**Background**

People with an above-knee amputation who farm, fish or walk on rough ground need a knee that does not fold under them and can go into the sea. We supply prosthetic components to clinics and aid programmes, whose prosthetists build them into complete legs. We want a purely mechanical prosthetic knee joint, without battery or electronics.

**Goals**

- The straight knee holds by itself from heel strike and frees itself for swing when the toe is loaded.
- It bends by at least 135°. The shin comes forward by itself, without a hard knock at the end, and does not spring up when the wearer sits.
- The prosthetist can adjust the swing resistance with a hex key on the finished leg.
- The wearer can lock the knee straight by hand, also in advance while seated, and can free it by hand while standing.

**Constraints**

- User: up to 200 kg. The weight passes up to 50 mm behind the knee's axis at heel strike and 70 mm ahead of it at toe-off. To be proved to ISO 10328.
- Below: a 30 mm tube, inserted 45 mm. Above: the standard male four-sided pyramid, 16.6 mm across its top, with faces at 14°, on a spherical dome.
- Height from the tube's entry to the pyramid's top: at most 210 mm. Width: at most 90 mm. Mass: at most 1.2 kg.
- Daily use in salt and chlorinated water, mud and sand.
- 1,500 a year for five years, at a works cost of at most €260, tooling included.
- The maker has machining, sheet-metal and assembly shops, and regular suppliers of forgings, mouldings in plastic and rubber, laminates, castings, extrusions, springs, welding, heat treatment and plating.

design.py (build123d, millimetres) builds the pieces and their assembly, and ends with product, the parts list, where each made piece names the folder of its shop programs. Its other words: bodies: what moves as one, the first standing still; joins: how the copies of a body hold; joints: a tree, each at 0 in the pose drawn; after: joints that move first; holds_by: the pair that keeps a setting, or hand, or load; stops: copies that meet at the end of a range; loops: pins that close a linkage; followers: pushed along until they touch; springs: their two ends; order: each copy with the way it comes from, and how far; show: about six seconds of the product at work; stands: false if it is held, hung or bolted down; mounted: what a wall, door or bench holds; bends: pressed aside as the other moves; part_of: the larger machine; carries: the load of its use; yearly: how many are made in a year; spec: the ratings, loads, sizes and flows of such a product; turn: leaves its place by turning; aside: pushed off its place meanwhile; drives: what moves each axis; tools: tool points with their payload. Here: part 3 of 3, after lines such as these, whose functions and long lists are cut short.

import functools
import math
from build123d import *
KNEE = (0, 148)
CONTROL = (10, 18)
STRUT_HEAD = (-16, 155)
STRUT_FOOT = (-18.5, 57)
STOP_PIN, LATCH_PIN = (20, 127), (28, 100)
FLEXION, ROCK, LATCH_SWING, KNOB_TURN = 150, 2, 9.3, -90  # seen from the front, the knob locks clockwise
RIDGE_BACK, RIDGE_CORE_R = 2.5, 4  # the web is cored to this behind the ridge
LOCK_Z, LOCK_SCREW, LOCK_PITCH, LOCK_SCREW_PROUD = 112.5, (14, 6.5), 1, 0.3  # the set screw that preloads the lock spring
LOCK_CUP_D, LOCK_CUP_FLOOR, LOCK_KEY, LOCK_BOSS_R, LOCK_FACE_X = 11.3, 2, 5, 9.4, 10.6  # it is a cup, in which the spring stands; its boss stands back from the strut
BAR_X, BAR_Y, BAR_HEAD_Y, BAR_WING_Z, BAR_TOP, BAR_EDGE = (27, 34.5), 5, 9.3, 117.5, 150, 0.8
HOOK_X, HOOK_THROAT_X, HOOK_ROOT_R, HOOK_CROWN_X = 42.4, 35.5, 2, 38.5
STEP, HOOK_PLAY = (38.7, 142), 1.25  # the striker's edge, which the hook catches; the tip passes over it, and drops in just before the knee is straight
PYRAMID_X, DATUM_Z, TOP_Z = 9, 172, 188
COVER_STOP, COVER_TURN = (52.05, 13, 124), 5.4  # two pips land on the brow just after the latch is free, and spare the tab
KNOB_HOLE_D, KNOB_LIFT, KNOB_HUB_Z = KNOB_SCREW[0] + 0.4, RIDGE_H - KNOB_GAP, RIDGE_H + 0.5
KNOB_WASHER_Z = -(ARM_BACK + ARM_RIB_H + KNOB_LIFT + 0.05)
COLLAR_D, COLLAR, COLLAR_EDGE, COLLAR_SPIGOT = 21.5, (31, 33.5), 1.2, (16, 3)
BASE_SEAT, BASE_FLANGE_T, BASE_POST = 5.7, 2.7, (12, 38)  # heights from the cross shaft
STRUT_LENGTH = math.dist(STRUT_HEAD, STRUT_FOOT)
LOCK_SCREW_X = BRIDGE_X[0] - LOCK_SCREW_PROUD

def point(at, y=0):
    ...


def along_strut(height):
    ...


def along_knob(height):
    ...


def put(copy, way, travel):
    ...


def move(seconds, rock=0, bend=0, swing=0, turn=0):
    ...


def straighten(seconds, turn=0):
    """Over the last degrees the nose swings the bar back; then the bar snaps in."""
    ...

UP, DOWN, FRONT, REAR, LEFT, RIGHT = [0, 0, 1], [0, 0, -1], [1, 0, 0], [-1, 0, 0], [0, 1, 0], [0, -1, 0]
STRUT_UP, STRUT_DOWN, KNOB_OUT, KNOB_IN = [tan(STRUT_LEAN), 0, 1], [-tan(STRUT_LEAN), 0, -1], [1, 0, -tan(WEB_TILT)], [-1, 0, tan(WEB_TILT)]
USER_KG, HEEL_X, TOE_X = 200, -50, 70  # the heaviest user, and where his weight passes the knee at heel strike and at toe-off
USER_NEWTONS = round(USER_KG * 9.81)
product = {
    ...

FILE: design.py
    # The fits in plastic are backed up: the tube locks the control axle, the caps shut in the knee axle, the cover the stop pin, and the bodies the bushes' flanges.
    # The latch pin and the rod pin slide in by hand: the main body shuts in the one, the shims the other.
    "joins": [
        ["Control axle-1", "Shank body-1", "press"], ["Cross shaft-1", "Shank body-1", "press"], ["Latch bumper-1", "Shank body-1", "press"],
        *[[f"{bush} bush-{k}", "Main body-1", "press"] for bush in ("Control", "Knee") for k in (1, 2)],
        ["Stop pin-1", "Main body-1", "press"], ["Rod bumper-1", "Main body-1", "press"], ["Nose bumper-1", "Main body-1", "snap"],
        ["Knee axle-1", "Thigh block-1", "press"], ["Spring collar-1", "Guide rod-1", "press"],
        ["Shank body-1", "Clamp strap-1", "overmould"], ["Thigh block-1", "Striker-1", "overmould"],
        *[[f"Friction shim-{k}", "Thigh block-1", "glue"] for k in (1, 2)],  # their recesses take the brake's torque
        ["Cover-1", "Main body-1", "snap"],  # its sides spring over the bosses, and it then turns on them
    ],
    "joints": [
        # Toe load, or a hand on the cover, rocks the main body forward against the lock spring and frees the latch.
        {"name": "control", "type": "hinge", "on": "shank", "moves": "main body", "at": point(CONTROL), "axis": LEFT, "range": [0, ROCK]},
        # The hook holds the straight knee; once it is free, the user swings the knee against the pads and the strut
        {"name": "knee", "type": "hinge", "on": "main body", "moves": "thigh", "at": point(KNEE), "axis": RIGHT, "range": [0, FLEXION], "after": {"control": ROCK}, "holds_by": "load"},
        # The nose swings the bar back as the knee straightens, also with the knob locked, and the lock spring snaps it in.
        {"name": "latch", "type": "hinge", "on": "shank", "moves": "latch", "at": point(LATCH_PIN), "axis": RIGHT, "range": [0, LATCH_SWING]},
        {"name": "strut head", "type": "hinge", "on": "thigh", "moves": "rod", "at": point(STRUT_HEAD), "axis": LEFT},
        {"name": "strut", "type": "slide", "on": "rod", "moves": "spring base", "at": along_strut(BASE_POST[1]), "axis": STRUT_UP},
        # Its spring holds the knob in the hollow of the cam when open, and in the detent when locked.
        {"name": "knob", "type": "turn-slide", "on": "main body", "moves": "knob", "at": along_knob(0), "axis": KNOB_OUT, "range": {"turn": [KNOB_TURN, 0], "slide": [0, KNOB_LIFT]}},
        {"name": "cover", "type": "hinge", "on": "main body", "moves": "cover", "at": point(KNEE), "axis": LEFT, "range": [0, COVER_TURN]},
    ],
    "loops": [{"between": ["spring base", "shank"], "at": point(STRUT_FOOT), "axis": LEFT}],
    "followers": [{"joint": "knob.slide", "between": ["Knob-1", "Main body-1"], "toward": -1},
                  {"joint": "cover", "between": ["Cover-1", "Shank body-1"], "toward": 1}],  # its weight keeps the fork on the shank body; pressed by hand, it leads and the control axis follows
    "stops": [
        {"joint": "control", "at": 0, "between": ["Latch bumper-1", "Main body-1"]},
        {"joint": "control", "at": ROCK, "between": ["Main body-1", "Shank body-1"]},  # the bridge lands on the roots of the rails
        {"joint": "latch", "at": 0, "between": ["Locking bar-1", "Shank body-1"]},
        {"joint": "latch", "at": LATCH_SWING, "between": ["Locking bar-1", "Stop pin-1"]},
        {"joint": "knee", "at": 0, "between": ["Striker-1", "Nose bumper-1"]},
        {"joint": "knee", "at": FLEXION, "between": ["Pyramid-1", "Main body-1"]},
        {"joint": "knob.turn", "at": 0, "between": ["Knob-1", "Main body-1"]},
        {"joint": "knob.turn", "at": KNOB_TURN, "between": ["Knob-1", "Main body-1"]},
    ],
    "bends": [["Rod bumper-1", "Striker-1"]],
    "springs": [
        {"copy": "Assist spring-1", "from": ["spring base", along_strut(BASE_SEAT)], "to": ["rod", along_strut(STRUT_LENGTH - COLLAR[1])]},
        {"copy": "Lock spring-1", "from": ["latch", [BAR_X[0], 0, LOCK_Z]], "to": ["main body", [LOCK_SCREW_X + LOCK_CUP_FLOOR, 0, LOCK_Z]]},
        {"copy": "Knob spring-1", "from": ["knob", along_knob(KNOB_WASHER_Z)], "to": ["main body", along_knob(-RIDGE_BACK)]},
    ],
    "order": [
        put("Clamp strap-1", UP, 10), put("Shank body-1", UP, 10), put("Latch bumper-1", KNOB_OUT, 15), put("Cross shaft-1", LEFT, 45),
        put("Locking bar-1", REAR, 30), put("Latch pin-1", LEFT, 30),
        put("Nut plate-1", LEFT, 10), put("Clamp screw-1", RIGHT, 45),
        {"group": "frame", "steps": [
            put("Main body-1", UP, 10),
            {"put": ["Control bush-1"], "path": [[0, 13, 0], [-40, 0, 0]]}, {"put": ["Control bush-2"], "path": [[0, -13, 0], [-40, 0, 0]]},
            {"put": ["Knee bush-1"], "path": [[0, 13, 0], [0, 0, 40]]}, {"put": ["Knee bush-2"], "path": [[0, -13, 0], [0, 0, 40]]},
            put("Rod bumper-1", UP, 80), put("Nose bumper-1", UP, 45)]},
        # The frame is threaded down over the bar and the rails, then swung back onto the shank.
        {"put": ["@frame"], "path": [[3, 0, 1.6], [2.3, 0, 4.2], [3.3, 0, 4.2], [0.45, 0, 34], [3.9, 0, 7.8], [70, 0, 0]]},
        put("Control axle-1", RIGHT, 72), put("Stop pin-1", LEFT, 55),
        put("Lock spring-1", REAR, 70), put("Lock set screw, thread lock-1", REAR, 60),
        put("Knob-1", KNOB_OUT, 20), put("Knob screw-1", KNOB_OUT, 40),
        *[put(f"Knob {part}", KNOB_IN, 70) for part in ("spring-1", "washer-1", "nut-1")],
        put("Spring base-1", STRUT_UP, 110), put("Assist spring-1", STRUT_UP, 110),
        {"group": "rod", "steps": [put("Guide rod-1", UP, 10), put("Spring collar-1", STRUT_DOWN, 42)]},
        {"group": "thigh", "steps": [
            put("Striker-1", UP, 10), put("Thigh block-1", UP, 10), put("Pyramid-1", UP, 15),
            put("Top washer-1", DOWN, 40), put("Top spring washer-1", DOWN, 40), put("Top bolt, thread lock-1", DOWN, 55),
            put("Friction shim-1", RIGHT, 10), put("@rod", REAR, 30), put("Rod pin-1", LEFT, 42), put("Friction shim-2", LEFT, 10)]},
        # The thigh is pressed down the strut against its spring; its nose swings the bar aside.
        {**put("@thigh", STRUT_UP, 90), "aside": {"Locking bar-1": [STEP[0] - HOOK_X - 0.5, 0, 0]}},
        put("Knee axle-1", LEFT, 72),
        {"group": "cover", "steps": [put("Cover-1", UP, 10), put("Cover ring-1", REAR, 15)]},
        put("@cover", FRONT, 90),
        put("Disc spring-1", RIGHT, 10), put("Disc spring-2", RIGHT, 10), put("Disc spring-3", LEFT, 10), put("Disc spring-4", LEFT, 10),
        put("Tapped cap-1", LEFT, 15), put("Spacer tube-1", RIGHT, 70), put("Plain cap-1", RIGHT, 15), put("Friction screw, thread lock-1", RIGHT, 80),
    ],
    "show": [
        move(0.4, ROCK), move(0.6, ROCK, 65), *straighten(0.5),
        move(0.3, ROCK), move(1.1, ROCK, FLEXION), move(0.2, 0, FLEXION), move(0.5, 0, FLEXION, turn=KNOB_TURN), *straighten(1, KNOB_TURN), move(0.5),
    ],
    "stands": False, "mounted": ["Shank body-1"], "part_of": "above-knee prosthesis",
    "drives": [],  # the knee is passive: the user's stump and weight move it
    "tools": [{"on": "Pyramid-1", "at": [PYRAMID_X, 0, TOP_Z], "payload_kg": USER_KG}],
    "carries": [{"on": ["Pyramid-1"], "newtons": USER_NEWTONS}],
    "spec": {"grams": 1044, "size": [None, 77, 186], "use": "outdoor, wet, salt water",
             "loads": [{"on": "Pyramid-1", "newtons": USER_NEWTONS, "way": DOWN, "at": [x, 0, TOP_Z]} for x in (HEEL_X, TOE_X)]},
}
